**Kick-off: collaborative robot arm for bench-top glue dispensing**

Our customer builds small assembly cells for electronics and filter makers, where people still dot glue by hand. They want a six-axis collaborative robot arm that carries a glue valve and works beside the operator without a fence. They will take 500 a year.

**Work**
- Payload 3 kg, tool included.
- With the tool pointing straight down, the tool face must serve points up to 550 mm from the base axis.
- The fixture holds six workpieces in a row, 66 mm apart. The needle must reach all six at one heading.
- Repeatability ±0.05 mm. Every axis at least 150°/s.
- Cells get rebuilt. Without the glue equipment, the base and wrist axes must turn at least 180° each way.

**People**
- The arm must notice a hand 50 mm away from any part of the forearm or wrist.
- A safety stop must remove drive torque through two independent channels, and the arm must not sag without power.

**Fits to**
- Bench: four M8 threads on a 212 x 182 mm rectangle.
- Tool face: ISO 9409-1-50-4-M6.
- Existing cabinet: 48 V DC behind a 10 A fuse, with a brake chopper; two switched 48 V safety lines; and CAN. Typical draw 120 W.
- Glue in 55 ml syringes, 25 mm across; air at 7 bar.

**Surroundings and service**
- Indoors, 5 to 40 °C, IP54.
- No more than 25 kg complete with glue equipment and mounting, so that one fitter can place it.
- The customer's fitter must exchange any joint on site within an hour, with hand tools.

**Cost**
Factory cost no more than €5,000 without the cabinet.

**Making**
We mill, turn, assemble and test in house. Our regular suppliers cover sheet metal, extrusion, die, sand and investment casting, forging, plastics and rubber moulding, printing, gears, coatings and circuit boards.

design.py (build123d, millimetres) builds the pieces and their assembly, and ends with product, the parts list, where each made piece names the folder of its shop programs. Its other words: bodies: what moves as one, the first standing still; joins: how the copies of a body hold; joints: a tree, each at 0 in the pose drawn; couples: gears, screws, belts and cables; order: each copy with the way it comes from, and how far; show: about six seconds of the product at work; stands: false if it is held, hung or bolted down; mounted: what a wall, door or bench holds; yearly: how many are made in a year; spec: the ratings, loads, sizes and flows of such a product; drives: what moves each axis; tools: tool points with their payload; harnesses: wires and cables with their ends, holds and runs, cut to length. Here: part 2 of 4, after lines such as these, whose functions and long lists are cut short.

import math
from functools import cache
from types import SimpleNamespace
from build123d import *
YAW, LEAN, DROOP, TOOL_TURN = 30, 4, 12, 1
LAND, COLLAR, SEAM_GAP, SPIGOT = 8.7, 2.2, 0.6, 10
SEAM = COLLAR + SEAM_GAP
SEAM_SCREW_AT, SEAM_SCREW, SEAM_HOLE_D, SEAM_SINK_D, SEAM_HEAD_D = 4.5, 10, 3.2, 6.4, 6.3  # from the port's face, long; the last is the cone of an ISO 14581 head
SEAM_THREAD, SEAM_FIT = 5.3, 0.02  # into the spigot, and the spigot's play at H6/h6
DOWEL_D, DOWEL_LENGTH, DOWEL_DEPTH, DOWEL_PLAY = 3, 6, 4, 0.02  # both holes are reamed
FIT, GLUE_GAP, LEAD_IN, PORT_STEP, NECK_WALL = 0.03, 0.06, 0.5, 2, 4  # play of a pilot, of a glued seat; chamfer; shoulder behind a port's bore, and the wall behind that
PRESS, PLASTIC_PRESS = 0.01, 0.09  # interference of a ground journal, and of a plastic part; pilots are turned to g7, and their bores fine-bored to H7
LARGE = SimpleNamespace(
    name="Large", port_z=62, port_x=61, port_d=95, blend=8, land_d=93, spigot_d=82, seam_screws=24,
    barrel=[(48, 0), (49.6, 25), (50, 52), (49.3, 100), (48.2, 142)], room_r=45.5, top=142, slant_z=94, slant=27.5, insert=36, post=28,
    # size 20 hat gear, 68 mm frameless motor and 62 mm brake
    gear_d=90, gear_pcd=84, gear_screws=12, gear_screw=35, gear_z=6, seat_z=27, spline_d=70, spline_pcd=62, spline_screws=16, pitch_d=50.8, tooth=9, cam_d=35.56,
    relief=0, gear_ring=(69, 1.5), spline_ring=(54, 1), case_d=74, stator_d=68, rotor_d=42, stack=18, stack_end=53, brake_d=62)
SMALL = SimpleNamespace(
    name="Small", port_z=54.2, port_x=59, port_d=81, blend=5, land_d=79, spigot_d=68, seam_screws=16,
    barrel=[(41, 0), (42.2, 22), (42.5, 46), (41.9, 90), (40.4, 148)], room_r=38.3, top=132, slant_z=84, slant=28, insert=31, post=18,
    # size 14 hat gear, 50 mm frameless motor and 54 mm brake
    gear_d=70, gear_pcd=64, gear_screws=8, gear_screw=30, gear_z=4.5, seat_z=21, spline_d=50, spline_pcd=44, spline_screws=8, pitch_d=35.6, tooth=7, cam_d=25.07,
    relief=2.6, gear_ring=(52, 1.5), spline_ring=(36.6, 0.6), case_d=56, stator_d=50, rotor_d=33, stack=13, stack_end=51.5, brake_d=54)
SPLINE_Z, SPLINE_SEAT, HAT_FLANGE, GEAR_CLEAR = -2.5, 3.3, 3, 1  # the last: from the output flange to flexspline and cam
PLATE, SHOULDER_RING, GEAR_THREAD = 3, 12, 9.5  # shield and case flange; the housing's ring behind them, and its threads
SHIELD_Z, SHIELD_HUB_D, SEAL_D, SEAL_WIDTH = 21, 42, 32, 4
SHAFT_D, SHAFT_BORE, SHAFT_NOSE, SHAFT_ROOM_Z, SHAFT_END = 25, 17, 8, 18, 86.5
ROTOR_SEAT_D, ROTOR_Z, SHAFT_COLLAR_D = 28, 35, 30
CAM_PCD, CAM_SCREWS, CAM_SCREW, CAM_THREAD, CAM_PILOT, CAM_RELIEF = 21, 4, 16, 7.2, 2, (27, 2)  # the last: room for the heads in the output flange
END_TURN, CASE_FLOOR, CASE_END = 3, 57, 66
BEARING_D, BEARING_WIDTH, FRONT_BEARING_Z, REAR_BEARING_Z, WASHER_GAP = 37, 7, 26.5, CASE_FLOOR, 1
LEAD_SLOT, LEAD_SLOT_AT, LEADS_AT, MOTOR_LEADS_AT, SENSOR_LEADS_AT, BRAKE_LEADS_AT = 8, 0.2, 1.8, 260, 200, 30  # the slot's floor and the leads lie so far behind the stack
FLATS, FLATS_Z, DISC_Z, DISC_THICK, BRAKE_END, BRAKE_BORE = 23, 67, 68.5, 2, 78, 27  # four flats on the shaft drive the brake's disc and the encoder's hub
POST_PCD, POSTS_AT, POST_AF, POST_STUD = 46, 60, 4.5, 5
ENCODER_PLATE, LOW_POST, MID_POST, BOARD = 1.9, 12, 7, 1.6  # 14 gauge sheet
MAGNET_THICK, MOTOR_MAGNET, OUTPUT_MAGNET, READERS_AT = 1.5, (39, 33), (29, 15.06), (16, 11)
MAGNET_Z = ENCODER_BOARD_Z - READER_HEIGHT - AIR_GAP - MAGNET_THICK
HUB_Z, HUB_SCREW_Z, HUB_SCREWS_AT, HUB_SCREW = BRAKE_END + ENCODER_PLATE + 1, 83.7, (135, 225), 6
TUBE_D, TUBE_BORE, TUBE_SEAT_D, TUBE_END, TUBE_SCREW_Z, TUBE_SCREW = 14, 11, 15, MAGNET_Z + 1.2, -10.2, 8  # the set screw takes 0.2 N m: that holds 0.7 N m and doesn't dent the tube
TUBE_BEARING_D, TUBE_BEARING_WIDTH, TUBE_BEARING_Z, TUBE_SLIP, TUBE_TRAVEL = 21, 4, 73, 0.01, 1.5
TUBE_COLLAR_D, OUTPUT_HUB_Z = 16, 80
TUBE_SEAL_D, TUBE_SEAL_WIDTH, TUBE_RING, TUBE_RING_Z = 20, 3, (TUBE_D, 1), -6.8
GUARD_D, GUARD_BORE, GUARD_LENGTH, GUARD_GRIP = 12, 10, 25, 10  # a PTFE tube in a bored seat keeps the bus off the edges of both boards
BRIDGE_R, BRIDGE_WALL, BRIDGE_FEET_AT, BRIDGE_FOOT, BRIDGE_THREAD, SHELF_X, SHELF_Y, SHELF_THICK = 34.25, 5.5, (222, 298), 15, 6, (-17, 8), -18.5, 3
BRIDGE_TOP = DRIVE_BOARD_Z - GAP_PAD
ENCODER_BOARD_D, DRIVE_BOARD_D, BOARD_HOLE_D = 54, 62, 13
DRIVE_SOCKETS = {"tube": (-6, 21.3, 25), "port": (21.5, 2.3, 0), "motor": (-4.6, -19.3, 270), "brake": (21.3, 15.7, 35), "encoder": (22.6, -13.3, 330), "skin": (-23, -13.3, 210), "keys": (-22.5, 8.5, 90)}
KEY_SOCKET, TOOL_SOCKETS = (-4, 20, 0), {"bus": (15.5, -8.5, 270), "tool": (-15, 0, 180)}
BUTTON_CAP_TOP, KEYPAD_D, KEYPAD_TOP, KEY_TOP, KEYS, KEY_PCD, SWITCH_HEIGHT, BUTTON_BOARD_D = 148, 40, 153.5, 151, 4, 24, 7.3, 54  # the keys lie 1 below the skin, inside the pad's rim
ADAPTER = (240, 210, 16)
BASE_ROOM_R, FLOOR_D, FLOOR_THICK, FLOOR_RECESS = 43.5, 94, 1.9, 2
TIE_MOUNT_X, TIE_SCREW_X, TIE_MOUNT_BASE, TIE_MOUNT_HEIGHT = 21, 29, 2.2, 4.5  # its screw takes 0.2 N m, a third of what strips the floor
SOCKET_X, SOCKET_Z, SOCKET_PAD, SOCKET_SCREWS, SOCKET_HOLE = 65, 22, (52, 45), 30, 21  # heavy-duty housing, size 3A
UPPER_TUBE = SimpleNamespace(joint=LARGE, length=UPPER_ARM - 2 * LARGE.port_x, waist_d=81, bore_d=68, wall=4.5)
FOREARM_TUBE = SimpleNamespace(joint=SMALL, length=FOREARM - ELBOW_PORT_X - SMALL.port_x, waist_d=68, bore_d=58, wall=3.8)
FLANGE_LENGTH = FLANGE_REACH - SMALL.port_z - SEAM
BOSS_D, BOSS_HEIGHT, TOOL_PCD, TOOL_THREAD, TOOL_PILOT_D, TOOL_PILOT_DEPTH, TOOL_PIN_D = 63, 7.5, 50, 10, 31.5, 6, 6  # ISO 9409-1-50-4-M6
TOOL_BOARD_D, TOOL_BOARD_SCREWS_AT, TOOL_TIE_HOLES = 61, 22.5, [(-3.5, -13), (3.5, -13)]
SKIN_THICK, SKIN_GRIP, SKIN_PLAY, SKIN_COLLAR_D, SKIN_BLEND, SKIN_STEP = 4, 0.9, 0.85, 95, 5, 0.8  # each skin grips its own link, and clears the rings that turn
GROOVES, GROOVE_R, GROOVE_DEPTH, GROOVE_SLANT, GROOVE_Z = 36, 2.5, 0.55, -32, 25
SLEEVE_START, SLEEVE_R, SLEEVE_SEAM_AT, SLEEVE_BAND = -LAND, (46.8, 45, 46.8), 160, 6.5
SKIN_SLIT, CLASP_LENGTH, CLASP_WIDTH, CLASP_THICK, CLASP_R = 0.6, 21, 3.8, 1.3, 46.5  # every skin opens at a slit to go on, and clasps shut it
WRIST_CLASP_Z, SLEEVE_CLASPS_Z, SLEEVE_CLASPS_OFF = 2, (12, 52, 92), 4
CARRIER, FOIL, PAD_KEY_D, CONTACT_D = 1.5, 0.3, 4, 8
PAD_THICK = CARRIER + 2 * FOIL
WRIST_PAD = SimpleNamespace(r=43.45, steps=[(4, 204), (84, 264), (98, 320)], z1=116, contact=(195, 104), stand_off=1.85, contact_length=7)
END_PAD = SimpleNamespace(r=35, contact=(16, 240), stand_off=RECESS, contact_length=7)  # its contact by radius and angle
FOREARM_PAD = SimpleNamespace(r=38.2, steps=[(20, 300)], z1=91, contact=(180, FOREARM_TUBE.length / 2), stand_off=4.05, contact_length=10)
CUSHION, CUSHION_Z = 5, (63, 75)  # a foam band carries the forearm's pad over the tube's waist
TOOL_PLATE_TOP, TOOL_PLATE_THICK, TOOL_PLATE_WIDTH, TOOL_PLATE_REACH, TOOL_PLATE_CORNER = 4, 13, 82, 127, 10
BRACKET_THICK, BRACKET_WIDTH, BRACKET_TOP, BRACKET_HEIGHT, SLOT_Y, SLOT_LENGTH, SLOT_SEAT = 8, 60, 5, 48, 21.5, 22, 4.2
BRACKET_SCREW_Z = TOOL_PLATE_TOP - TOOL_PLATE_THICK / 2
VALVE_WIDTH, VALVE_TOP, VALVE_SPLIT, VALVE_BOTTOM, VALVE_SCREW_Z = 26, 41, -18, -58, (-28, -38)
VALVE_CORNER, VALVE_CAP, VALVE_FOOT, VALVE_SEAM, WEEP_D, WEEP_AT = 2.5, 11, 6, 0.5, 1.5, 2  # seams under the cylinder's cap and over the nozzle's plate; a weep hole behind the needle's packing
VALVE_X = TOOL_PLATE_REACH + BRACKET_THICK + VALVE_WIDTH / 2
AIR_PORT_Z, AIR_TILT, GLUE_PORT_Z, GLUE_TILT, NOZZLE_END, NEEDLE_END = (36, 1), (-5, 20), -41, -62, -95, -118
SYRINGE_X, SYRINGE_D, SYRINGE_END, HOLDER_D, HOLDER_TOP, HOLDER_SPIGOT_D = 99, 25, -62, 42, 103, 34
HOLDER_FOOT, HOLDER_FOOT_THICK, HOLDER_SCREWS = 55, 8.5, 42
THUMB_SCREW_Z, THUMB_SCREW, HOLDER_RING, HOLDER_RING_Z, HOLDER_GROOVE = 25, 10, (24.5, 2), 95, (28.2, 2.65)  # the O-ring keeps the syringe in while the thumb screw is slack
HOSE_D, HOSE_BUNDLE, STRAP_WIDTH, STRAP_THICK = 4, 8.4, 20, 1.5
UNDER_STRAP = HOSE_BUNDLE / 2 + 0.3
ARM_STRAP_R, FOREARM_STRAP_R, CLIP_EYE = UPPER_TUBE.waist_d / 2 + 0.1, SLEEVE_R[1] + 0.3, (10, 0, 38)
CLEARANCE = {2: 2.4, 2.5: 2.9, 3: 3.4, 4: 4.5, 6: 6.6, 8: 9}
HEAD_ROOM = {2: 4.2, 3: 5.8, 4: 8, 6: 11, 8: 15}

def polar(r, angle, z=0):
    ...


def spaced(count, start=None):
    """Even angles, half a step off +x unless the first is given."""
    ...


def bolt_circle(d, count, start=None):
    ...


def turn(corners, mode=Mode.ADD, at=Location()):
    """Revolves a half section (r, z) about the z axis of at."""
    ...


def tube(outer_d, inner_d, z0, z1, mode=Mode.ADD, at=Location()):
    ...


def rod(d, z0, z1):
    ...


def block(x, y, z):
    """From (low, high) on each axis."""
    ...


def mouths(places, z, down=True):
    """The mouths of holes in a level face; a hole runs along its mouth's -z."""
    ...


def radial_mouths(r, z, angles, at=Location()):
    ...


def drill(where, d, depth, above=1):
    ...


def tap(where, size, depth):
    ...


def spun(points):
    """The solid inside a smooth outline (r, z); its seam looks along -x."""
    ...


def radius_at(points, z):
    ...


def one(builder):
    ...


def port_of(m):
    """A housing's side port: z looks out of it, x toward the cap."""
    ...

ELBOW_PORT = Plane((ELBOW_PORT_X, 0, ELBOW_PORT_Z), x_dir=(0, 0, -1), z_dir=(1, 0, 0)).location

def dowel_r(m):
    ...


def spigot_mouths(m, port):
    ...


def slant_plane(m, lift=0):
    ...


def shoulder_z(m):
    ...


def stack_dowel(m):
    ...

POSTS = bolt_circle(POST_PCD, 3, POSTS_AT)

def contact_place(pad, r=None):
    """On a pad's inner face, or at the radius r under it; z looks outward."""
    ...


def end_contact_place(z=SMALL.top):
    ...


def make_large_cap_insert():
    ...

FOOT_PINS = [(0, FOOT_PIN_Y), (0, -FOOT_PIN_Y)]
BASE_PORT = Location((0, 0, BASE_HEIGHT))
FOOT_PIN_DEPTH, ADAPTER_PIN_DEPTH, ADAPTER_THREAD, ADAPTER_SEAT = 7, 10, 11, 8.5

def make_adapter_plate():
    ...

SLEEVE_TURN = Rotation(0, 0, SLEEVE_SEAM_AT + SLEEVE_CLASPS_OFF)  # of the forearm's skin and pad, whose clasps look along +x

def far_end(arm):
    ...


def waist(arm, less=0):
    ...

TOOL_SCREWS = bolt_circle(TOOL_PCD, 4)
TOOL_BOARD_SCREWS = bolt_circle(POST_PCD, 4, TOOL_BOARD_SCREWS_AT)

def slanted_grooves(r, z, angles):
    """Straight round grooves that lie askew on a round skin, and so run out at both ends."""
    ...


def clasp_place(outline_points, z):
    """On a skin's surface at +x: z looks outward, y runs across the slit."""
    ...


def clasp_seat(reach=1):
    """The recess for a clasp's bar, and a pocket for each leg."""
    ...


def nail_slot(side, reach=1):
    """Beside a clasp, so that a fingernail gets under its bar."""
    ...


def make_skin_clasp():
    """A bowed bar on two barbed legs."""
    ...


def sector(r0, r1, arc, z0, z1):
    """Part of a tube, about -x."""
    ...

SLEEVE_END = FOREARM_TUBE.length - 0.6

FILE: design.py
SLEEVE_OUTLINE = list(zip(SLEEVE_R, (SLEEVE_START, (SLEEVE_START + SLEEVE_END) / 2, SLEEVE_END)))
SLEEVE_CLASPS = [clasp_place(SLEEVE_OUTLINE, z) for z in SLEEVE_CLASPS_Z]


@cache
def forearm_skin_outside():
    with BuildPart() as body:
        add(spun(SLEEVE_OUTLINE))
        for z in (SLEEVE_START + 22, SLEEVE_END - 22):
            add(slanted_grooves(radius_at(SLEEVE_OUTLINE, z), z, [a for a in spaced(GROOVES) if 40 < a < 330]), mode=Mode.SUBTRACT)
        add([nail_slot(side).moved(place) for place in SLEEVE_CLASPS for side in (1, -1)], mode=Mode.SUBTRACT)
        add([clasp_seat().moved(place) for place in SLEEVE_CLASPS], mode=Mode.SUBTRACT)
    return one(body)


def sleeve_core(past=1):
    """The sleeve's bore, which holds the pad and grips the blue ring; the band that grips the tube's far end; and the slit."""
    ends, room = (SLEEVE_START - past, SLEEVE_END + past), FOREARM_PAD.r + PAD_THICK + 0.05
    band = radius_at(waist(FOREARM_TUBE), SLEEVE_END - SLEEVE_BAND / 2) - SKIN_GRIP
    with BuildPart() as core:
        turn([(0, ends[0]), (room, ends[0]), (room, SLEEVE_END - SLEEVE_BAND - 1), (band, SLEEVE_END - SLEEVE_BAND), (band, ends[1]), (0, ends[1])], at=Rotation(0, 0, 180))
        add(block((30, SLEEVE_R[0] + 1), (-SKIN_SLIT / 2, SKIN_SLIT / 2), ends).rotate(Axis.Z, -SLEEVE_CLASPS_OFF))
    return one(core)


def make_forearm_skin():
    with BuildPart() as skin:
        add(forearm_skin_outside())
        add(sleeve_core(), mode=Mode.SUBTRACT)
    return one(skin)


# each layer's height over the guard's face, its thickness, and its margin: the electrode is a little smaller than its guard
PAD_LAYERS = {"guard": (0, FOIL, 0), "carrier": (FOIL, CARRIER, 0), "electrode": (FOIL + CARRIER, FOIL, 2)}


def pad_layer(pad, name):
    """Radius, thickness, steps and end of one layer."""
    height, thick, margin = PAD_LAYERS[name]
    return pad.r + height, thick, [(z + margin, arc - 3 * margin) for z, arc in pad.steps], pad.z1 - margin


def pad_sheet(pad, name):
    r, thick, steps, end = pad_layer(pad, name)
    with BuildPart() as sheet:
        add(sector(r, r + thick, steps[-1][1], steps[0][0], end))
        for (start, arc), (stop, _) in zip(steps, steps[1:]):
            add(sector(r - 1, r + thick + 1, 360 - arc, start, stop).rotate(Axis.Z, 180), mode=Mode.SUBTRACT)
        if name != "electrode":
            drill([contact_place(pad)], PAD_KEY_D + 0.4, 1, PAD_THICK)
    return one(sheet)


def make_wrist_guard():
    return pad_sheet(WRIST_PAD, "guard")


def make_wrist_electrode_carrier():
    return pad_sheet(WRIST_PAD, "carrier")


def make_wrist_electrode():
    return pad_sheet(WRIST_PAD, "electrode")


def end_sheet(name):
    _, thick, margin = PAD_LAYERS[name]
    with BuildPart() as sheet:
        tube(2 * (END_PAD.r - margin), 0, 0, thick)
        if name != "electrode":
            drill([end_contact_place(thick)], PAD_KEY_D + 0.4, thick)
    return one(sheet)


def make_end_guard():
    return end_sheet("guard")


def make_end_electrode_carrier():
    return end_sheet("carrier")


def make_end_electrode():
    return end_sheet("electrode")


def make_forearm_guard():
    return pad_sheet(FOREARM_PAD, "guard")


def make_forearm_electrode_carrier():
    return pad_sheet(FOREARM_PAD, "carrier")


def make_forearm_electrode():
    return pad_sheet(FOREARM_PAD, "electrode")


# ================================================================ inside a joint
GROOVE_WIDTH, GROOVE_SHARE = {1.5: 2, 1: 1.6, 0.6: 0.8}, 0.76  # of an O-ring's groove, by its cord
BRAKE_SCREWS, BRIDGE_SCREWS = bolt_circle(POST_PCD, 3, 0), [tuple(polar(BRIDGE_R, angle))[:2] for angle in BRIDGE_FEET_AT]


def o_ring_groove(ring):
    """Mean diameter, width and depth."""
    bore, cord = ring
    return bore + cord, GROOVE_WIDTH[cord], GROOVE_SHARE * cord


def motor_case_section(m):
    front, rim, seat = m.seat_z + PLATE, (m.gear_d - FIT) / 2, (m.stator_d + GLUE_GAP) / 2
    bore, step = (BEARING_D + FIT) / 2, m.stator_d / 2 - 0.6
    return [(seat, front, LEAD_IN), (rim, front, 0.3), (rim, shoulder_z(m), LEAD_IN), (m.case_d / 2, shoulder_z(m)), (m.case_d / 2, CASE_END, 0.8), (bore, CASE_END, 0.3),
            (bore, CASE_FLOOR, 0.3), (step, CASE_FLOOR), (step, m.stack_end), (seat, m.stack_end)]


def lead_slot(m, angle):
    """The centres of a slot's ends. It is open to the back, so the stator's leads lie in it while the case slides through the housing's ring."""
    return [tuple(polar(r, angle))[:2] for r in (m.case_d / 2 + LEAD_SLOT, m.stator_d / 2 + 1.5)]


def motor_case(m):
    with BuildPart() as case:
        turn(motor_case_section(m))
        drill(mouths(bolt_circle(m.gear_pcd, m.gear_screws), shoulder_z(m)), CLEARANCE[3], PLATE, 0)
        drill(mouths(stack_dowel(m), shoulder_z(m)), DOWEL_D + 0.1, PLATE, 0)
        drill(mouths(BRAKE_SCREWS, CASE_END), 2.5, CASE_END - CASE_FLOOR)
        if m is LARGE:
            tap(mouths(BRIDGE_SCREWS, CASE_END), 3, BRIDGE_THREAD)
        with BuildSketch(Plane.XY.offset(m.stack_end + LEAD_SLOT_AT)):
            for angle in (MOTOR_LEADS_AT, SENSOR_LEADS_AT):
                SlotArc(Edge.make_line(*lead_slot(m, angle)), LEAD_SLOT)
        extrude(amount=CASE_END - m.stack_end, mode=Mode.SUBTRACT)
    return one(case)


def make_large_motor_case():
    return motor_case(LARGE)


def make_small_motor_case():
    return motor_case(SMALL)


def front_shield_section(m):
    hub, rim, back = SHIELD_HUB_D / 2, (m.gear_d - FIT) / 2, FRONT_BEARING_Z + BEARING_WIDTH
    seat = (BEARING_D + FIT) / 2
    nose = [(hub, SHIELD_Z, LEAD_IN), (hub, m.seat_z)] if m.seat_z > SHIELD_Z else []
    return [(SEAL_D / 2, SHIELD_Z, LEAD_IN), *nose, (rim, m.seat_z, 0.3), (rim, m.seat_z + PLATE, LEAD_IN), (hub, m.seat_z + PLATE), (hub, back, LEAD_IN), (seat, back, LEAD_IN),
            (seat, FRONT_BEARING_Z), (SEAL_D / 2 - 1, FRONT_BEARING_Z), (SEAL_D / 2 - 1, SHIELD_Z + SEAL_WIDTH), (SEAL_D / 2, SHIELD_Z + SEAL_WIDTH)]


def front_shield(m):
    mean, width, depth = o_ring_groove(m.gear_ring)
    with BuildPart() as shield:
        turn(front_shield_section(m))
        tube(mean + width, mean - width, m.seat_z, m.seat_z + depth, Mode.SUBTRACT)
        drill(mouths(bolt_circle(m.gear_pcd, m.gear_screws), m.seat_z + PLATE), CLEARANCE[3], PLATE)
        drill(mouths(stack_dowel(m), m.seat_z + PLATE), DOWEL_D + 0.1, PLATE)
    return one(shield)


def make_large_front_shield():
    return front_shield(LARGE)


def make_small_front_shield():
    return front_shield(SMALL)


OUTPUT_FACE = -SEAM - SPIGOT


def output_flange_section(m):
    spigot, pilot, bore = (m.spigot_d - SEAM_FIT) / 2, (m.spline_d + FIT) / 2, (TUBE_D + FIT) / 2
    relief, floor = CAM_RELIEF[0] / 2, SPLINE_Z - CAM_RELIEF[1]
    return [(bore, OUTPUT_FACE, 0.3), (spigot, OUTPUT_FACE, LEAD_IN), (spigot, -SEAM), (m.land_d / 2, -SEAM), (m.land_d / 2, -SEAM_GAP, 0.3), (pilot, -SEAM_GAP, LEAD_IN), (pilot, SPLINE_Z),
            (relief, SPLINE_Z), (relief, floor), (bore, floor, LEAD_IN)]


def tube_screw_mouth(r):
    return radial_mouths(r, TUBE_SCREW_Z, [180])[0]


TUBE_SCREW_R, TUBE_SCREW_WAY = TUBE_D / 2 + TUBE_SCREW, 3.2  # where its thread starts, and the hole that leads there
TUBE_GROOVE_D, TUBE_GROOVE_WIDTH = TUBE_D + 2 * o_ring_groove(TUBE_RING)[2], o_ring_groove(TUBE_RING)[1]


def output_flange(m):
    mean, width, depth = o_ring_groove(m.spline_ring)
    screws = mouths(bolt_circle(m.spline_pcd, m.spline_screws), OUTPUT_FACE, down=False)
    with BuildPart() as flange:
        turn(output_flange_section(m))
        tube(mean + width, mean - width, SPLINE_Z - depth, SPLINE_Z, Mode.SUBTRACT)
        tube(TUBE_GROOVE_D, 0, TUBE_RING_Z - TUBE_GROOVE_WIDTH / 2, TUBE_RING_Z + TUBE_GROOVE_WIDTH / 2, Mode.SUBTRACT)
        drill(screws, CLEARANCE[3], SPLINE_Z - OUTPUT_FACE)
        drill(screws, HEAD_ROOM[3], SPLINE_SEAT)
        tap(spigot_mouths(m, Location((0, 0, -SEAM))), 3, SEAM_THREAD)
        drill(mouths([(dowel_r(m), 0)], -SEAM_GAP), DOWEL_D + DOWEL_PLAY, COLLAR)
        drill([tube_screw_mouth(m.spigot_d / 2)], TUBE_SCREW_WAY, m.spigot_d / 2 - TUBE_SCREW_R)
        drill([tube_screw_mouth(TUBE_SCREW_R)], 3, TUBE_SCREW + 1)
    return one(flange)


def make_large_output_flange():
    return output_flange(LARGE)


def make_small_output_flange():
    return output_flange(SMALL)


TAIL_Z = REAR_BEARING_Z + BEARING_WIDTH + 1


def motor_shaft_section():
    """Its bore steps down from the tail: the seat of the tube's bearing, the way for the tube's seal, and that seal's seat."""
    bore, room, journal, tail = SHAFT_BORE / 2, (TUBE_BEARING_D - PRESS) / 2, (SHAFT_D + PRESS) / 2, (SHAFT_D - FIT) / 2
    seat, back, seal, seal_end = ROTOR_SEAT_D / 2, FRONT_BEARING_Z + BEARING_WIDTH, TUBE_SEAL_D / 2, SHAFT_ROOM_Z + TUBE_SEAL_WIDTH + 0.5
    return [(bore, SHAFT_NOSE), (journal, SHAFT_NOSE, 0.4), (journal, back), (SHAFT_COLLAR_D / 2, back), (SHAFT_COLLAR_D / 2, ROTOR_Z), (seat, ROTOR_Z), (seat, REAR_BEARING_Z, 0.3),
            (journal, REAR_BEARING_Z), (journal, TAIL_Z), (tail, TAIL_Z + 1), (tail, SHAFT_END, 0.3), (room, SHAFT_END, 0.3), (room, TUBE_BEARING_Z),
            (seal + 0.1, TUBE_BEARING_Z), (seal + 0.1, seal_end + 1), (seal, seal_end), (seal, SHAFT_ROOM_Z), (bore, SHAFT_ROOM_Z)]


def make_motor_shaft():
    with BuildPart() as shaft:
        turn(motor_shaft_section())
        with BuildSketch(Plane.XY.offset(FLATS_Z)):
            Circle(SHAFT_D)
            Rectangle(FLATS, FLATS, rotation=45, mode=Mode.SUBTRACT)
        extrude(amount=SHAFT_END - FLATS_Z, mode=Mode.SUBTRACT)
        tap(mouths(bolt_circle(CAM_PCD, CAM_SCREWS), SHAFT_NOSE, down=False), 2, CAM_THREAD)
    return one(shaft)


def cable_tube_section():
    """It goes in from the back, through its bearing, its seal and its O-ring; the hub stops on its collar."""
    bore, seat, body, guard = TUBE_BORE / 2, TUBE_SEAT_D / 2, TUBE_D / 2, (GUARD_D - PLASTIC_PRESS) / 2
    journal, collar, start, end = (TUBE_SEAT_D - TUBE_SLIP) / 2, TUBE_COLLAR_D / 2, TUBE_BEARING_Z - TUBE_TRAVEL, TUBE_BEARING_Z + TUBE_BEARING_WIDTH + TUBE_TRAVEL
    return [(bore, OUTPUT_FACE, 0.3), (body - LEAD_IN, OUTPUT_FACE), (body, OUTPUT_FACE + 1), (body, start - 1.5), (journal, start), (journal, end), (collar, end), (collar, OUTPUT_HUB_Z),
            (seat, OUTPUT_HUB_Z), (seat, TUBE_END, 0.3), (guard, TUBE_END, 0.3), (guard, TUBE_END - GUARD_GRIP), (bore, TUBE_END - GUARD_GRIP)]


def make_cable_tube():
    with BuildPart() as part:
        turn(cable_tube_section())
    return one(part)


HUB_SCREWS = radial_mouths(MOTOR_MAGNET[0] / 2, HUB_SCREW_Z, HUB_SCREWS_AT)
HUB_WALL = (MOTOR_MAGNET[0] - SHAFT_D) / 2


def motor_hub_section():
    bore, rim, pilot, cup = SHAFT_D / 2, MOTOR_MAGNET[0] / 2, (MOTOR_MAGNET[1] - GLUE_GAP) / 2, MOTOR_MAGNET[1] / 2 - 1.2
    return [(bore, HUB_Z, LEAD_IN), (rim, HUB_Z, 0.3), (rim, MAGNET_Z), (pilot, MAGNET_Z), (pilot, TUBE_END, 0.3), (cup, TUBE_END), (cup, SHAFT_END), (bore, SHAFT_END)]


def make_motor_encoder_hub():
    with BuildPart() as hub:
        turn(motor_hub_section())
        drill(HUB_SCREWS, 3, HUB_WALL + 0.5)
    return one(hub)


def output_hub_section():
    bore, plate = (TUBE_SEAT_D + FIT) / 2, MAGNET_Z - 1.2
    return [(bore, OUTPUT_HUB_Z, 0.2), (bore + 0.9, OUTPUT_HUB_Z), (bore + 0.9, plate), (OUTPUT_MAGNET[0] / 2, plate), (OUTPUT_MAGNET[0] / 2, MAGNET_Z), (bore, MAGNET_Z)]


def make_output_encoder_hub():
    with BuildPart() as hub:
        turn(output_hub_section())
    return one(hub)


# two tongues are bent up for the bus's ties: angle, radius of the inner face, height
TONGUES = {"port": (0, ENCODER_BOARD_D / 2 + 2.5, 18), "tube": (POSTS_AT, DRIVE_BOARD_D / 2 + 0.6, 32)}
TONGUE_WIDTH, TONGUE_NECK, TONGUE_BEND, TIE_SLOT, TIE_BRIDGE = 10, 4.5, 1.5, (4, 2.8), 3
ENCODER_PLATE_D = ENCODER_BOARD_D + 1


def encoder_plate_flat(reach):
    """The outline with its tongues up to that radius, and the middle hole."""
    with BuildSketch() as flat:
        Circle(ENCODER_PLATE_D / 2)
        for name, (angle, _, _) in TONGUES.items():
            with Locations(Rotation(0, 0, angle) * Location((reach[name] / 2, 0))):
                Rectangle(reach[name], TONGUE_WIDTH)
        Circle(BRAKE_BORE / 2, mode=Mode.SUBTRACT)
    return flat.sketch


def tie_cuts(name):
    """Where a tie passes: across, down from the tongue's tip, wide and high. The upright bundle has two notches, the level one a slot."""
    if name == "port":
        return [(side * TONGUE_WIDTH / 2, 4, TONGUE_WIDTH - TONGUE_NECK, 3.5) for side in (1, -1)]
    return [(0, TIE_BRIDGE + TIE_SLOT[1] / 2, *TIE_SLOT)]


def make_encoder_plate():
    t, outer = ENCODER_PLATE, ENCODER_PLATE + TONGUE_BEND
    with BuildPart() as plate:
        extrude(encoder_plate_flat({name: r - TONGUE_BEND for name, (_, r, _) in TONGUES.items()}), t)
        for name, (angle, r, height) in TONGUES.items():
            with BuildSketch(Plane.XZ.rotated((0, 0, angle))):
                with Locations((r - TONGUE_BEND, outer)):
                    Circle(outer)
                    Circle(TONGUE_BEND, mode=Mode.SUBTRACT)
                    Rectangle(outer, outer, align=(Align.MIN, Align.MAX), mode=Mode.INTERSECT)
                with Locations((r, outer)):
                    Rectangle(t, height - outer, align=Align.MIN)
            extrude(amount=TONGUE_WIDTH / 2, both=True)
            with BuildSketch(Plane.YZ.rotated((0, 0, angle)).offset(r)):
                for across, down, wide, high in tie_cuts(name):
                    with Locations((across, height - down)):
                        Rectangle(wide, high)
            extrude(amount=t, mode=Mode.SUBTRACT)
        drill(mouths(POSTS, t), 2.5, t)
        drill(mouths(BRAKE_SCREWS, t), CLEARANCE[2.5], t)
    return one(plate)


def bridge_foot():
    a, b = BRIDGE_FEET_AT
    return SlotArc(Edge.make_three_point_arc(*(polar(BRIDGE_R, angle) for angle in (a, (a + b) / 2, b))), BRIDGE_WALL, mode=Mode.PRIVATE).face()


def make_heat_bridge():
    """A curved foot on the motor case, a wall past brake and encoder board, and a shelf under the inverter's transistors."""
    foot, above = bridge_foot(), (CASE_END + BRIDGE_FOOT, BRIDGE_TOP)
    with BuildPart() as bridge:
        extrude(foot.translate((0, 0, CASE_END)), BRIDGE_TOP - CASE_END, dir=(0, 0, 1))
        add([block(x, (-40, 0), above) for x in ((-40, SHELF_X[0]), (SHELF_X[1], 40))], mode=Mode.SUBTRACT)
        add(block(SHELF_X, (BRIDGE_WALL / 2 - BRIDGE_R - 0.5, SHELF_Y), (BRIDGE_TOP - SHELF_THICK, BRIDGE_TOP)))
        drill(mouths(BRIDGE_SCREWS, CASE_END + BRIDGE_FOOT), 3.2, BRIDGE_FOOT)
    return one(bridge)


def pegs(socket, d, behind, across):
    """The holes for a socket's locating pegs."""
    x, y, looks = socket
    return [(tuple(Vector(x, y) + polar(-behind, looks) + polar(side, looks + 90))[:2], d) for side in across]


BUS_PEGS, MOTOR_PEG = (1.7, 3.22, (3.75, -3.75)), (3, 4.58, (0,))


def round_board(d, screws, hole=0, peg_holes=()):
    with BuildPart() as board:
        tube(d, hole, 0, BOARD)
        drill(mouths(screws, BOARD), 2.7, BOARD)
        for place, size in peg_holes:
            drill(mouths([place], BOARD), size, BOARD)
    return one(board)


def make_encoder_board():
    return round_board(ENCODER_BOARD_D, POSTS, BOARD_HOLE_D)


def make_drive_board():
    return round_board(DRIVE_BOARD_D, POSTS, BOARD_HOLE_D, pegs(DRIVE_SOCKETS["tube"], *BUS_PEGS) + pegs(DRIVE_SOCKETS["port"], *BUS_PEGS) + pegs(DRIVE_SOCKETS["motor"], *MOTOR_PEG))


def make_button_board():
    return round_board(BUTTON_BOARD_D, POSTS)


def make_tool_board():
    return round_board(TOOL_BOARD_D, TOOL_BOARD_SCREWS + TOOL_TIE_HOLES, 0, pegs(TOOL_SOCKETS["bus"], *BUS_PEGS))


# ================================================================ dispensing tool
HOLDER_SCREW_PLACES = [(SYRINGE_X + sx * HOLDER_SCREWS / 2, sy * HOLDER_SCREWS / 2) for sx, sy in ((1, 1), (-1, 1), (-1, -1), (1, -1))]
TOOL_PLATE_BOTTOM, HOLDER_FOOT_TOP = TOOL_PLATE_TOP - TOOL_PLATE_THICK, TOOL_PLATE_TOP + HOLDER_FOOT_THICK
TOOL_SCREW_SEAT, HOLDER_SCREW_SEAT, BRACKET_THREAD = -4, 4.3, 10


def facing_x(x, y, z):
    return Plane((x, y, z), x_dir=(0, 1, 0), z_dir=(1, 0, 0)).location


def make_tool_plate():
    half, corner = TOOL_PLATE_WIDTH / 2, TOOL_PLATE_CORNER
    with BuildPart() as plate:
        with BuildSketch(Plane.XY.offset(TOOL_PLATE_BOTTOM)):
            Circle(half)
            Polygon((0, -half), (TOOL_PLATE_REACH - corner, -half), (TOOL_PLATE_REACH, corner - half), (TOOL_PLATE_REACH, half - corner), (TOOL_PLATE_REACH - corner, half), (0, half), align=None)
        extrude(amount=TOOL_PLATE_THICK)
        tube(BOSS_D + FIT, 0, 0, TOOL_PLATE_TOP, Mode.SUBTRACT)
        drill(mouths(TOOL_SCREWS, 0), CLEARANCE[6], TOOL_PLATE_THICK)
        drill(mouths(TOOL_SCREWS, TOOL_SCREW_SEAT), HEAD_ROOM[6], TOOL_PLATE_THICK, 0)
        drill(mouths([(TOOL_PCD / 2, 0)], 0), TOOL_PIN_D, TOOL_PLATE_THICK)
        drill(mouths([(SYRINGE_X, 0)], TOOL_PLATE_TOP), SYRINGE_D + 1, TOOL_PLATE_THICK)
        drill(mouths([p for p in HOLDER_SCREW_PLACES if p[0] < SYRINGE_X], TOOL_PLATE_TOP), 4, TOOL_PLATE_THICK)
        tap([facing_x(TOOL_PLATE_REACH, s * SLOT_Y, BRACKET_SCREW_Z) for s in (1, -1)], 4, BRACKET_THREAD)
    return one(plate)


BRACKET = facing_x(TOOL_PLATE_REACH, 0, 0)  # the bracket lies flat in its own frame: x across, y up
SLOT_MIDDLE = BRACKET_SCREW_Z - SLOT_LENGTH / 2


def make_valve_bracket():
    with BuildPart() as bracket:
        with BuildSketch():
            with Locations((0, BRACKET_TOP - BRACKET_HEIGHT / 2)):
                RectangleRounded(BRACKET_WIDTH, BRACKET_HEIGHT, 3)
        extrude(amount=BRACKET_THICK)
        for width, floor in ((CLEARANCE[4], 0), (HEAD_ROOM[4], BRACKET_THICK - SLOT_SEAT)):
            with BuildSketch(Plane.XY.offset(floor)):
                with Locations((SLOT_Y, SLOT_MIDDLE), (-SLOT_Y, SLOT_MIDDLE)):
                    SlotCenterToCenter(SLOT_LENGTH, width, rotation=90)
            extrude(amount=BRACKET_THICK, mode=Mode.SUBTRACT)
        drill(mouths([(0, z) for z in VALVE_SCREW_Z], BRACKET_THICK), CLEARANCE[4], BRACKET_THICK)
        drill(mouths([(0, z) for z in VALVE_SCREW_Z], 0, down=False), HEAD_ROOM[4], SLOT_SEAT)  # the heads pass the tool plate over the slots' whole length
    return one(bracket)


HOLDER_FOOT_SCREWS = [(x - SYRINGE_X, y) for x, y in HOLDER_SCREW_PLACES if x < SYRINGE_X]


def make_holder_foot():
    with BuildPart() as foot:
        with BuildSketch():
            RectangleRounded(HOLDER_FOOT, HOLDER_FOOT, 4)
            Circle((HOLDER_SPIGOT_D + GLUE_GAP) / 2, mode=Mode.SUBTRACT)
        extrude(amount=HOLDER_FOOT_THICK)
        drill(mouths(HOLDER_FOOT_SCREWS, HOLDER_FOOT_THICK), CLEARANCE[4], HOLDER_FOOT_THICK)
        drill(mouths(HOLDER_FOOT_SCREWS, HOLDER_FOOT_THICK), HEAD_ROOM[4], HOLDER_SCREW_SEAT)
    return one(foot)


def syringe_holder_section():
    bore, low = SYRINGE_D / 2 + 0.5, TOOL_PLATE_TOP + 0.5
    return [(bore, low), (HOLDER_SPIGOT_D / 2, low, LEAD_IN), (HOLDER_SPIGOT_D / 2, HOLDER_FOOT_TOP), (HOLDER_D / 2, HOLDER_FOOT_TOP), (HOLDER_D / 2, HOLDER_TOP, 1), (bore, HOLDER_TOP, LEAD_IN)]

THUMB_SCREW_SEAT = radial_mouths(SYRINGE_D / 2 + THUMB_SCREW - 0.04, THUMB_SCREW_Z, [180])[0]


def make_syringe_holder():
    with BuildPart() as holder:
        turn(syringe_holder_section())
        tube(HOLDER_GROOVE[0], 0, HOLDER_RING_Z - HOLDER_GROOVE[1] / 2, HOLDER_RING_Z + HOLDER_GROOVE[1] / 2, Mode.SUBTRACT)
        drill([THUMB_SCREW_SEAT], 4, THUMB_SCREW + 1)
    return one(holder)


# ================================================================ bought parts
def hexagon(across, z0, z1):
    return Solid.extrude(Face(Wire.make_polygon([polar(across / math.sqrt(3), a, z0) for a in spaced(6)])), (0, 0, z1 - z0))


def cap_screw(size, length):
    """ISO 4762"""
    head, key = {2: (3.8, 1.5), 2.5: (4.5, 2), 3: (5.5, 2.5), 4: (7, 3), 6: (10, 5)}[size]
    with BuildPart() as screw:
        turn([(0, -length), (size / 2, -length, 0.12 * size), (size / 2, 0), (head / 2, 0), (head / 2, size, 0.1 * size), (0, size)])
        add(hexagon(key, 0.45 * size, size), mode=Mode.SUBTRACT)
    return one(screw)


def countersunk_screw(length):
    with BuildPart() as screw:
        turn([(0, -length), (1.5, -length, 0.3), (1.5, 1.5 - SEAM_HEAD_D / 2), (2.75, 2.75 - SEAM_HEAD_D / 2), (2.75, 0), (0, 0)])
        add(hexagon(2, -1, 0), mode=Mode.SUBTRACT)
    return one(screw)


def set_screw(size, length):
    """ISO 4026"""
    with BuildPart() as screw:
        turn([(0, -length), (size / 2, -length, 0.12 * size), (size / 2, 0), (0, 0)])
        add(hexagon(size / 2, -0.65 * size, 0), mode=Mode.SUBTRACT)
    return one(screw)


def thumb_screw():
    with BuildPart() as screw:
        turn([(0, -THUMB_SCREW), (2, -THUMB_SCREW, 0.5), (2, 0), (6, 0, 0.5), (6, 5, 0.5), (0, 5)])
        add([rod(1, 0, 5).translate(polar(6.1, angle)) for angle in spaced(16)], mode=Mode.SUBTRACT)
    return one(screw)


SEMS_LENGTH, SEMS_WASHER = 6, 0.5


def sems_screw():
    """Pan head M2.5 with its captive washer, whose underside is z = 0."""
    tip = SEMS_WASHER - SEMS_LENGTH
    with BuildPart() as screw:
        turn([(0, tip), (1.25, tip, 0.3), (1.25, 0), (3, 0), (3, SEMS_WASHER), (2.5, SEMS_WASHER), (2.5, 2.6, 0.7), (0, 2.6)])
        add(hexagon(2, 1.4, 2.6), mode=Mode.SUBTRACT)
    return one(screw)


def plain(outer_d, inner_d, z0, z1):
    with BuildPart() as part:
        tube(outer_d, inner_d, z0, z1)
    return one(part)


def ball_bearing(bore, outer_d, width):
    """The inner ring with the balls' track, and the outer ring with its groove."""
    r0, r1, mid = bore / 2, outer_d / 2, width / 2
    land, lip, ball = r0 + 0.3 * (r1 - r0), r1 - 0.3 * (r1 - r0), 0.27 * (r1 - r0)
    track = lambda play: [(land + play, mid - ball - play), (lip + 0.3 + play, mid - ball - play), (lip + 0.3 + play, mid + ball + play), (land + play, mid + ball + play)]
    with BuildPart() as inner:
        turn([(r0, 0, 0.2), (land, 0), *track(0), (land, width), (r0, width, 0.2)])
    with BuildPart() as outer:
        turn([(r1, width, 0.2), (lip, width), (lip, width - 0.3), (land + 0.02, width - 0.3), *track(0.02)[::-1], (land + 0.02, 0.3), (lip, 0.3), (lip, 0), (r1, 0, 0.2)])
    return one(inner), one(outer)


def dowel(d, length):
    with BuildPart() as pin:
        turn([(0, 0), (d / 2, 0, 0.1 * d), (d / 2, length, 0.1 * d), (0, length)])
    return one(pin)


def o_ring(ring):
    with BuildPart() as part:
        Torus(sum(ring) / 2, ring[1] / 2)
    return one(part)


def post(length):
    """Hexagon standoff M2.5, stud below and thread above."""
    with BuildPart() as part:
        add(hexagon(POST_AF, 0, length))
        tube(2.5, 0, -POST_STUD, 0)
        drill(mouths([(0, 0)], length), 2.5, POST_STUD + 0.5)
    return one(part)


def gear_screw_holes(m):
    drill(mouths(bolt_circle(m.gear_pcd, m.gear_screws), m.seat_z), CLEARANCE[3], m.seat_z)


def roller_track(m):
    """Radius and height of the crossed rollers' track, and half its width."""
    return m.spline_d / 2 + 1.4, (m.gear_z + m.seat_z - HAT_FLANGE) / 2, 3


def output_bearing(m):
    """Outer ring of the gear's crossed roller bearing."""
    (r, z, w), back = roller_track(m), m.seat_z - HAT_FLANGE
    with BuildPart() as ring:
        turn([(r + 0.05, m.gear_z), (m.gear_d / 2 - 0.01, m.gear_z, 0.3), (m.gear_d / 2 - 0.01, back), (r + 0.05, back), (r + 0.05, z + w), (r + w + 0.05, z), (r + 0.05, z - w)])
        gear_screw_holes(m)
    return one(ring)


def circular_spline(m):
    """With the bearing's inner ring and rollers, to which it comes screwed."""
    (r, z, w), back, teeth = roller_track(m), m.seat_z - HAT_FLANGE - 0.5, m.pitch_d / 2 + 0.05
    with BuildPart() as ring:
        turn([(teeth, SPLINE_Z), (m.spline_d / 2, SPLINE_Z, 0.4), (m.spline_d / 2, m.gear_z + 0.5), (r, m.gear_z + 0.5), (r, z - w), (r + w, z), (r, z + w), (r, back), (teeth + 1.5, back),
              (teeth + 1.5, SPLINE_Z + m.tooth), (teeth, SPLINE_Z + m.tooth)])
        drill(mouths(bolt_circle(m.spline_pcd, m.spline_screws), SPLINE_Z, down=False), 3, 6.5)
    return one(ring)


CAM_FACE = SPLINE_Z + GEAR_CLEAR


def flexspline(m):
    r, back = m.pitch_d / 2, m.seat_z - HAT_FLANGE
    with BuildPart() as hat:
        turn([(r - 0.5, CAM_FACE), (r, CAM_FACE), (r, back + 0.8), (r + 6, back + 0.8), (r + 6, back), (m.gear_d / 2 - 0.01, back), (m.gear_d / 2 - 0.01, m.seat_z), (r + 6, m.seat_z),
              (r + 6, back + 1.4), (r - 0.5, back + 1.4)])
        gear_screw_holes(m)
    return one(hat)


def wave_generator(m):
    """The cam with its flexible bearing, whose bore is cam_d. The screws' heads stand on its face, inside that bore, and its pilot lies behind the bearing."""
    r, back, hub, race = m.pitch_d / 2 - 0.55, SPLINE_Z + m.tooth, SHAFT_D / 2 + 2, m.cam_d / 2 + 0.8
    with BuildPart() as cam:
        turn([(SHAFT_BORE / 2, CAM_FACE), (race, CAM_FACE), (race, CAM_FACE + 0.8), (r - 1, CAM_FACE + 0.8), (r - 1, CAM_FACE), (r, CAM_FACE), (r, back), (hub, back), (hub, SHAFT_NOSE + CAM_PILOT),
              (SHAFT_D / 2 + 0.01, SHAFT_NOSE + CAM_PILOT, 0.3), (SHAFT_D / 2 + 0.01, SHAFT_NOSE), (SHAFT_BORE / 2, SHAFT_NOSE)])
        drill(mouths(bolt_circle(CAM_PCD, CAM_SCREWS), CAM_FACE, down=False), 2.2, SHAFT_NOSE - CAM_FACE, 0)
    return one(cam)


def stator(m):
    """18 slots, with the heads of its coils."""
    front, bore, rim = m.stack_end - m.stack, m.rotor_d / 2 + 0.5, m.stator_d / 2
    with BuildPart() as part:
        tube(m.stator_d, 2 * bore, front, m.stack_end)
        coil = block((bore + 1.2, rim - 2), (-0.15 * bore, 0.15 * bore), (front - END_TURN, m.stack_end + END_TURN))
        add([coil.rotate(Axis.Z, a) for a in spaced(18, MOTOR_LEADS_AT)])
    return one(part)


def rotor(m):
    """16 magnets on a steel sleeve."""
    with BuildPart() as part:
        tube(m.rotor_d - 2.6, ROTOR_SEAT_D + GLUE_GAP, ROTOR_Z, m.stack_end + 1)
        add([sector(m.rotor_d / 2 - 1.5, m.rotor_d / 2, 19, m.stack_end - m.stack, m.stack_end).rotate(Axis.Z, a) for a in spaced(16)])
    return one(part)


DISC_D = 38


def brake(m):
    """Coil, armature and counter plate, drawn released. Its pilot stands in the rear bearing's bore."""
    pilot, washer = (BEARING_D - FIT) / 2, REAR_BEARING_Z + BEARING_WIDTH + WASHER_GAP
    with BuildPart() as part:
        turn([(BRAKE_BORE / 2, washer), (pilot, washer), (pilot, CASE_END), (m.brake_d / 2, CASE_END), (m.brake_d / 2, BRAKE_END, LEAD_IN), (BRAKE_BORE / 2, BRAKE_END)])
        tube(DISC_D + 1, 0, DISC_Z - 0.1, DISC_Z + DISC_THICK + 0.1, Mode.SUBTRACT)
        drill(mouths(BRAKE_SCREWS + POSTS, BRAKE_END), CLEARANCE[2.5], BRAKE_END - CASE_END)
    return one(part)


def brake_disc():
    with BuildPart() as disc:
        with BuildSketch(Plane.XY.offset(DISC_Z)):
            Circle(DISC_D / 2)
            add(Face(Wire.make_circle(SHAFT_D / 2 + 0.1)).intersect(Face(Wire.make_rect(FLATS + 0.08, FLATS + 0.08)).rotate(Axis.Z, 45)), mode=Mode.SUBTRACT)
        extrude(amount=DISC_THICK)
    return one(disc)


def wave_washer():
    """Three waves, 0.3 thick; they stand 0.1 into the bearing and the brake."""
    wave = lambda r: Edge.make_spline([polar(r, a, 0.45 * math.sin(math.radians(3 * a)) + (WASHER_GAP - 0.3) / 2) for a in spaced(24, 0)], periodic=True)
    return Solid.extrude(Face.make_surface_from_curves(wave(15.5), wave(BEARING_D / 2 - 0.2)), (0, 0, 0.3))


def lip_seal(shaft_d, outer_d, width):
    """Its lip looks toward the gear."""
    shaft, seat = shaft_d / 2, outer_d / 2
    with BuildPart() as seal:
        turn([(seat + 0.08, 0), (seat + 0.08, width), (shaft + 0.6, width), (shaft - 0.15, 1.2), (shaft - 0.15, 0.8), (shaft + 0.9, 0.6), (shaft + 1.5, width - 1), (seat - 1, width - 1), (seat - 1, 0)])
    return one(seal)


def magnet_ring(outer_d, bore):
    """The chamfer in its bore clears the turned corner of its seat."""
    with BuildPart() as ring:
        turn([(bore / 2, 0, 0.4), (outer_d / 2, 0), (outer_d / 2, MAGNET_THICK), (bore / 2, MAGNET_THICK)])
    return one(ring)


def skin_contact(pad):
    """Two spring pins, drawn pressed in; z = 0 is the guard's face. One stands on the guard. The other reaches the electrode from a nose that keys the pad to the arm."""
    shank = (CONTACT_D + PLASTIC_PRESS) / 2
    with BuildPart() as contact:
        turn([(0, -pad.contact_length), (shank, -pad.contact_length, LEAD_IN), (shank, -pad.stand_off), (CONTACT_D / 2 + 1, -pad.stand_off), (CONTACT_D / 2 + 1, -0.6),
              (PAD_KEY_D / 2, -0.6), (PAD_KEY_D / 2, CARRIER, 0.4), (0.6, CARRIER), (0.6, FOIL + CARRIER, 0.2), (0, FOIL + CARRIER)])
        turn([(0, -0.6), (0.6, -0.6), (0.6, 0, 0.2), (0, 0)], at=Location((CONTACT_D / 2 - 0.4, 0, 0)))
    return one(contact)


def forearm_cushion():
    """Foam tape, drawn unsqueezed."""
    (r0, z0), (r1, z1) = ((radius_at(waist(FOREARM_TUBE), z), z) for z in CUSHION_Z)
    with BuildPart() as band:
        turn([(r0, z0), (r0 + CUSHION, z0), (r1 + CUSHION, z1), (r1, z1)])
    return one(band)


def grommet():
    with BuildPart() as part:
        turn([(4.5, -4), (TUBE_BORE / 2 + 0.1, -4), (TUBE_BORE / 2 + 0.1, 0), (7.4, 0), (7.4, 1), (4.5, 1, 0.7)])
    return one(part)


def base_socket():
    """Bulkhead housing with its insert and locking lever; x is across, y up."""
    with BuildPart() as socket:
        with BuildSketch():
            RectangleRounded(40, 30, 3)
        extrude(amount=3)
        with BuildSketch():
            RectangleRounded(23, 26, 3)
        extrude(amount=22)
        tube(18, 0, -10, 0)
        drill(mouths([(0, 0)], 22), 18, 12)
        for s in (1, -1):
            add(block(sorted((s * 11, s * 14)), (3.5, 21), (11, 16)))
            add(block(sorted((s * 11, s * 14)), (3.5, 7), (11, 21.5)))
        add(block((-14, 14), (19, 21), (8, 21)))
        drill(mouths([(s * SOCKET_SCREWS / 2, 0) for s in (1, -1)], 3), CLEARANCE[3], 3)
    return one(socket)


def base_plug():
    """Straight hood with its gland."""
    with BuildPart() as hood:
        with BuildSketch(Plane.XY.offset(22)):
            RectangleRounded(26, 26, 4)
        extrude(amount=40)
        tube(18, 0, 11, 22)
        add(hexagon(22, 62, 74))
        turn([(0, 74), (9, 74), (7, 82), (0, 82)])
    return one(hood)


def tool_socket():
    with BuildPart() as socket:
        tube(8, 0, -7, 10)
        add(hexagon(10, 0, 2.5))
        drill(mouths([(0, 0)], 10), 5.6, 6)
    return one(socket)


def valve_block(z0, z1, seam_z):
    """A length of the valve's bar, with bevelled corners and a seam round it."""
    with BuildPart() as bar:
        with BuildSketch(Plane.XY.offset(z0)) as section:
            Rectangle(VALVE_WIDTH, VALVE_WIDTH + 2)
            chamfer(section.vertices(), VALVE_CORNER)
        extrude(amount=z1 - z0)
        with BuildSketch(Plane.XY.offset(seam_z)):
            Circle(VALVE_WIDTH)
            add(offset(section.sketch_local, -VALVE_SEAM, kind=Kind.INTERSECTION, mode=Mode.PRIVATE), mode=Mode.SUBTRACT)
        extrude(amount=VALVE_SEAM / 2, both=True, mode=Mode.SUBTRACT)
    return one(bar)


def valve_cylinder():
    with BuildPart() as part:
        add(valve_block(VALVE_SPLIT, VALVE_TOP, VALVE_TOP - VALVE_CAP))
        tube(16, 0, VALVE_SPLIT - 5, VALVE_SPLIT)
        drill([facing_x(VALVE_WIDTH / 2, 0, VALVE_SPLIT + WEEP_AT)], WEEP_D, VALVE_WIDTH / 2)
        drill([facing_x(VALVE_WIDTH / 2, 0, z) for z in AIR_PORT_Z], 5, 6)
    return one(part)


def valve_body():
    with BuildPart() as part:
        add(valve_block(VALVE_BOTTOM, VALVE_SPLIT, VALVE_BOTTOM + VALVE_FOOT))
        add(hexagon(15, VALVE_BOTTOM - 17, VALVE_BOTTOM))
        turn([(0, VALVE_BOTTOM - 17), (6.5, VALVE_BOTTOM - 17), (5, VALVE_BOTTOM - 23), (6.2, VALVE_BOTTOM - 24), (6.2, VALVE_BOTTOM - 31), (4.5, NOZZLE_END), (2, NOZZLE_END), (2, NOZZLE_END - 5), (0, NOZZLE_END - 5)])
        drill(mouths([(0, 0)], VALVE_SPLIT), 16, 6)
        drill([facing_x(VALVE_WIDTH / 2, 0, GLUE_PORT_Z)], 5, 6)
        drill([facing_x(VALVE_WIDTH / 2, 0, GLUE_PORT_Z)], 2, VALVE_WIDTH / 2)
        tube(2, 0, NOZZLE_END - 5, GLUE_PORT_Z + 1, Mode.SUBTRACT)
        drill([facing_x(-VALVE_WIDTH / 2, 0, z) * Rotation(180, 0, 0) for z in VALVE_SCREW_Z], 4, 7)
    return one(part)


def dispensing_tip():
    """Luer hub and needle."""
    with BuildPart() as tip:
        turn([(1.99, NOZZLE_END), (3.4, NOZZLE_END), (3, NOZZLE_END - 7), (1.2, NOZZLE_END - 11), (0.6, NOZZLE_END - 11), (0.6, NEEDLE_END), (0.3, NEEDLE_END), (0.3, NOZZLE_END - 7), (1.99, NOZZLE_END - 5)])
    return one(tip)


FITTING_AT, FITTING_REACH = 9, 17


def elbow_fitting(d):
    """M5 banjo elbow: it screws in along -z, and its hose leaves along +y."""
    along_y = Plane((0, 0, FITTING_AT), x_dir=(1, 0, 0), z_dir=(0, 1, 0)).location
    with BuildPart() as fitting:
        tube(5, 0, -4, 0)
        add(hexagon(8, 0, FITTING_AT + 8))
        tube(d, 0, FITTING_AT - 6.2, FITTING_AT + 6.2)
        tube(d - 0.4, 0, 0, FITTING_REACH - 3, at=along_y)
    return one(fitting)


def release_collar():
    """The blue ring of an air elbow, on the same axes."""
    with BuildPart() as collar:
        tube(12, HOSE_D, FITTING_REACH - 3, FITTING_REACH, at=Plane((0, 0, FITTING_AT), x_dir=(1, 0, 0), z_dir=(0, 1, 0)).location)
    return one(collar)


SYRINGE_INLET, SYRINGE_OUTLET = HOLDER_TOP + 16, SYRINGE_END - 6
BARB, BARB_LENGTH = Location((0, 0, SYRINGE_OUTLET + 3), (-105, 0, 0)), 9
STEM_D, STEM_IN, UNION_D, UNION_Z, UNION_LENGTH = 6, 8, 11, SYRINGE_INLET + 35, 38


def syringe():
    """55 ml barrel with its air cap and an angled outlet."""
    r = SYRINGE_D / 2
    with BuildPart() as barrel:
        turn([(0, SYRINGE_OUTLET), (4, SYRINGE_OUTLET), (4, SYRINGE_END), (r, SYRINGE_END + 8), (r, HOLDER_TOP), (r + 2.5, HOLDER_TOP), (r + 2.5, HOLDER_TOP + 2), (4.5, HOLDER_TOP + 3), (4.5, SYRINGE_INLET), (0, SYRINGE_INLET)])
        drill(mouths([(0, 0)], SYRINGE_INLET), STEM_D - 0.04, STEM_IN)
        add(rod(5, 0, BARB_LENGTH).moved(BARB))
    return one(barrel)


def feed_union():
    """Straight push-in union, 6 mm below and 4 mm above."""
    r, top = UNION_D / 2, UNION_Z + UNION_LENGTH
    with BuildPart() as union:
        turn([(STEM_D / 2 - 0.02, UNION_Z), (r, UNION_Z), (r, UNION_Z + 2), (r - 1.2, UNION_Z + 2), (r - 1.2, UNION_Z + 4), (r, UNION_Z + 4), (r, UNION_Z + 16, 1), (r - 1.2, UNION_Z + 17), (r - 1.2, top - 17),
              (r - 0.5, top - 16), (r - 0.5, top - 4), (r - 1.7, top - 4), (r - 1.7, top - 2), (r - 0.5, top - 2), (r - 0.5, top), (1.25, top), (1.25, UNION_Z + STEM_IN), (STEM_D / 2 - 0.02, UNION_Z + STEM_IN)])
    return one(union)


def strap(r):
    """Round a link of that radius, and over the hoses on +x."""
    with BuildPart() as band:
        with BuildSketch(Plane.XY.offset(-STRAP_WIDTH / 2)):
            for grow, mode in ((STRAP_THICK, Mode.ADD), (0, Mode.SUBTRACT)):
                big, small, far = r + grow, HOSE_BUNDLE / 2 + grow, r + UNDER_STRAP
                a = math.degrees(math.acos((big - small) / far))
                near, tip = [polar(big, s * a) for s in (1, -1)], [polar(small, s * a) + Vector(far, 0) for s in (1, -1)]
                edges = [Edge.make_three_point_arc(near[0], (-big, 0), near[1]), Edge.make_line(near[1], tip[1]), Edge.make_three_point_arc(tip[1], (far + small, 0), tip[0]), Edge.make_line(tip[0], near[0])]
                add(Face(Wire(edges)), mode=mode)
        extrude(amount=STRAP_WIDTH)
    return one(band)


def tie_mount():
    """A screwed foot with a bridge along x."""
    screw = TIE_SCREW_X - TIE_MOUNT_X
    with BuildPart() as mount:
        add(block((-5, screw + 4), (-4.5, 4.5), (0, 1)))
        tube(7, 0, 0, TIE_MOUNT_BASE, at=Location((screw, 0, 0)))
        add(block((-4, 4), (-2, 2), (1, TIE_MOUNT_HEIGHT)))
        add(block((-2, 2), (-2, 2), (1, TIE_MOUNT_HEIGHT - 1.2)), mode=Mode.SUBTRACT)
        drill(mouths([(screw, 0)], TIE_MOUNT_BASE), 3.2, TIE_MOUNT_BASE)
    return one(mount)


def hose_clip():
    """A stick-on foot, a curved stalk and an eye."""
    x, _, z = CLIP_EYE
    with BuildPart() as clip:
        add(block((-8, 8), (-8, 8), (0, 2)))
        with BuildSketch(Plane.XZ):
            with BuildLine():
                ThreePointArc((-2, 2), (11, 17), (x + 3.5, z - 4))
                Line((x + 3.5, z - 4), (x + 6, z - 1))
                ThreePointArc((x + 6, z - 1), (14.5, 16), (3, 2))
                Line((3, 2), (-2, 2))
            make_face()
            with Locations((x, z)):
                Circle(HOSE_BUNDLE / 2 + 1.8)
                Circle(HOSE_BUNDLE / 2, mode=Mode.SUBTRACT)
        extrude(amount=4, both=True)
    return one(clip)


# ================================================================ where everything stands
def up(z):
    return Location((0, 0, z))


def turned(angle):
    return Rotation(0, 0, angle)


FLIP = Rotation(180, 0, 0)
BASE = up(ADAPTER[2])
OUT1 = BASE * BASE_PORT * up(SEAM)
J1 = OUT1 * turned(180 - YAW)
OUT2 = J1 * port_of(LARGE) * up(SEAM)
J2 = OUT2 * turned(-LEAN)
UPPER = J2 * port_of(LARGE)
J3 = UPPER * far_end(UPPER_TUBE) * port_of(LARGE).inverse()
ELBOW_BEND = 90 - LEAN + DROOP
OUT3 = J3 * turned(180 - ELBOW_BEND)
ELBOW = OUT3 * up(-SEAM)
FORE = ELBOW * ELBOW_PORT
J4 = FORE * far_end(FOREARM_TUBE) * port_of(SMALL).inverse()
OUT4 = J4 * turned(-DROOP)
J5 = OUT4 * up(-SEAM) * port_of(SMALL).inverse()
OUT5 = J5 * turned(-90)
J6 = OUT5 * up(-SEAM) * port_of(SMALL).inverse()
OUT6 = J6 * turned(YAW - 180 + TOOL_TURN)
FLANGE = OUT6 * up(-SEAM)
TOOL = FLANGE * up(-FLANGE_LENGTH)
VALVE = TOOL * Location((VALVE_X, 0, 0))
HOLDER = TOOL * Location((SYRINGE_X, 0, 0))
SLEEVE = FORE * SLEEVE_TURN
ARM_STRAP = UPPER * up(UPPER_TUBE.length / 2) * turned(-10)
FOREARM_STRAP = FORE * up(66) * turned(90)
HOSE_CLIP, TIE_MOUNT = BASE * Location((-68, 76, 0)) * turned(12), BASE * Location((TIE_MOUNT_X, 0, FLOOR_RECESS))
AIR_FITTINGS = [VALVE * facing_x(VALVE_WIDTH / 2, 0, z) * turned(tilt) for z, tilt in zip(AIR_PORT_Z, AIR_TILT)]
GLUE_FITTING = VALVE * facing_x(VALVE_WIDTH / 2, 0, GLUE_PORT_Z) * turned(GLUE_TILT)

LINKS = ["base", "shoulder", "upper arm", "forearm", "wrist 1", "wrist 2", "flange"]
# n: the joint's number; k: its number among those of its size; the links that carry its housing and its output
JOINTS = [SimpleNamespace(n=n + 1, k=n % 3 + 1, m=m, at=at, out=out, housing_link=LINKS[a], output_link=LINKS[b]) for n, (m, at, out, a, b) in enumerate(
    [(LARGE, J1, OUT1, 1, 0), (LARGE, J2, OUT2, 2, 1), (LARGE, J3, OUT3, 2, 3), (SMALL, J4, OUT4, 3, 4), (SMALL, J5, OUT5, 4, 5), (SMALL, J6, OUT6, 5, 6)])]
BIG, WRIST = JOINTS[:3], JOINTS[3:]
PORTS = [SimpleNamespace(n=n + 1, m=m, at=at, link=LINKS[link], kind=kind) for n, (m, at, link, kind) in enumerate(
    [(LARGE, BASE * BASE_PORT, 0, "seam"), (LARGE, J1 * port_of(LARGE), 1, "seam"), (LARGE, UPPER, 2, "arm"), (LARGE, J3 * port_of(LARGE), 2, "arm"), (LARGE, ELBOW, 3, "seam"),
     (SMALL, FORE, 3, "arm"), (SMALL, J4 * port_of(SMALL), 3, "arm"), (SMALL, J5 * port_of(SMALL), 4, "seam"), (SMALL, J6 * port_of(SMALL), 5, "seam"), (SMALL, FLANGE, 6, "seam")])]
CAP_OF = ["Large", "Large", "Large", "Small", "Small", "Button"]


def each(joints, piece, z=0, side="at"):
    return [getattr(j, side) * up(z) * piece for j in joints]


def around(joints, where, piece, side="at"):
    return [getattr(j, side) * place * piece for j in joints for place in where]


def rings(m, kind, piece):
    return [p.at * piece for p in PORTS if p.m is m and p.kind == kind]


def gear_screw_seats(m):
    return mouths(bolt_circle(m.gear_pcd, m.gear_screws), m.gear_z, down=False)


def output_screw_seats(m):
    return mouths(bolt_circle(m.spline_pcd, m.spline_screws), OUTPUT_FACE + SPLINE_SEAT, down=False)


def gasket_place(m):
    """It lies on the housing's face, drawn unsqueezed."""
    return slant_plane(m).location


if __name__ == "__main__":
    m3x8, m25x8, m4x12, m6x20 = cap_screw(3, 8), cap_screw(2.5, 8), cap_screw(4, 12), cap_screw(6, 20)
    m3x12, pin, foot_pin, washer = cap_screw(3, 12), dowel(DOWEL_D, DOWEL_LENGTH), dowel(6, 16), plain(12, 6.4, 0, 1.6)
    (race_in, race_out), (tube_in, tube_out) = ball_bearing(SHAFT_D, BEARING_D, BEARING_WIDTH), ball_bearing(TUBE_SEAT_D, TUBE_BEARING_D, TUBE_BEARING_WIDTH)
    mid_post, seam_screw, sems, clasp = post(MID_POST), countersunk_screw(SEAM_SCREW), sems_screw(), make_skin_clasp()
    large_insert, air_elbow, collar, long_post = make_large_cap_insert(), elbow_fitting(11), release_collar(), post(LARGE.post)
    assembly = Compound(children=[
        Location() * make_adapter_plate(),  # Adapter plate-1
        *[Location((x, y, ADAPTER[2] - ADAPTER_PIN_DEPTH)) * foot_pin for x, y in FOOT_PINS],  # Foot dowel
        TIE_MOUNT * tie_mount(),  # Tie mount-1
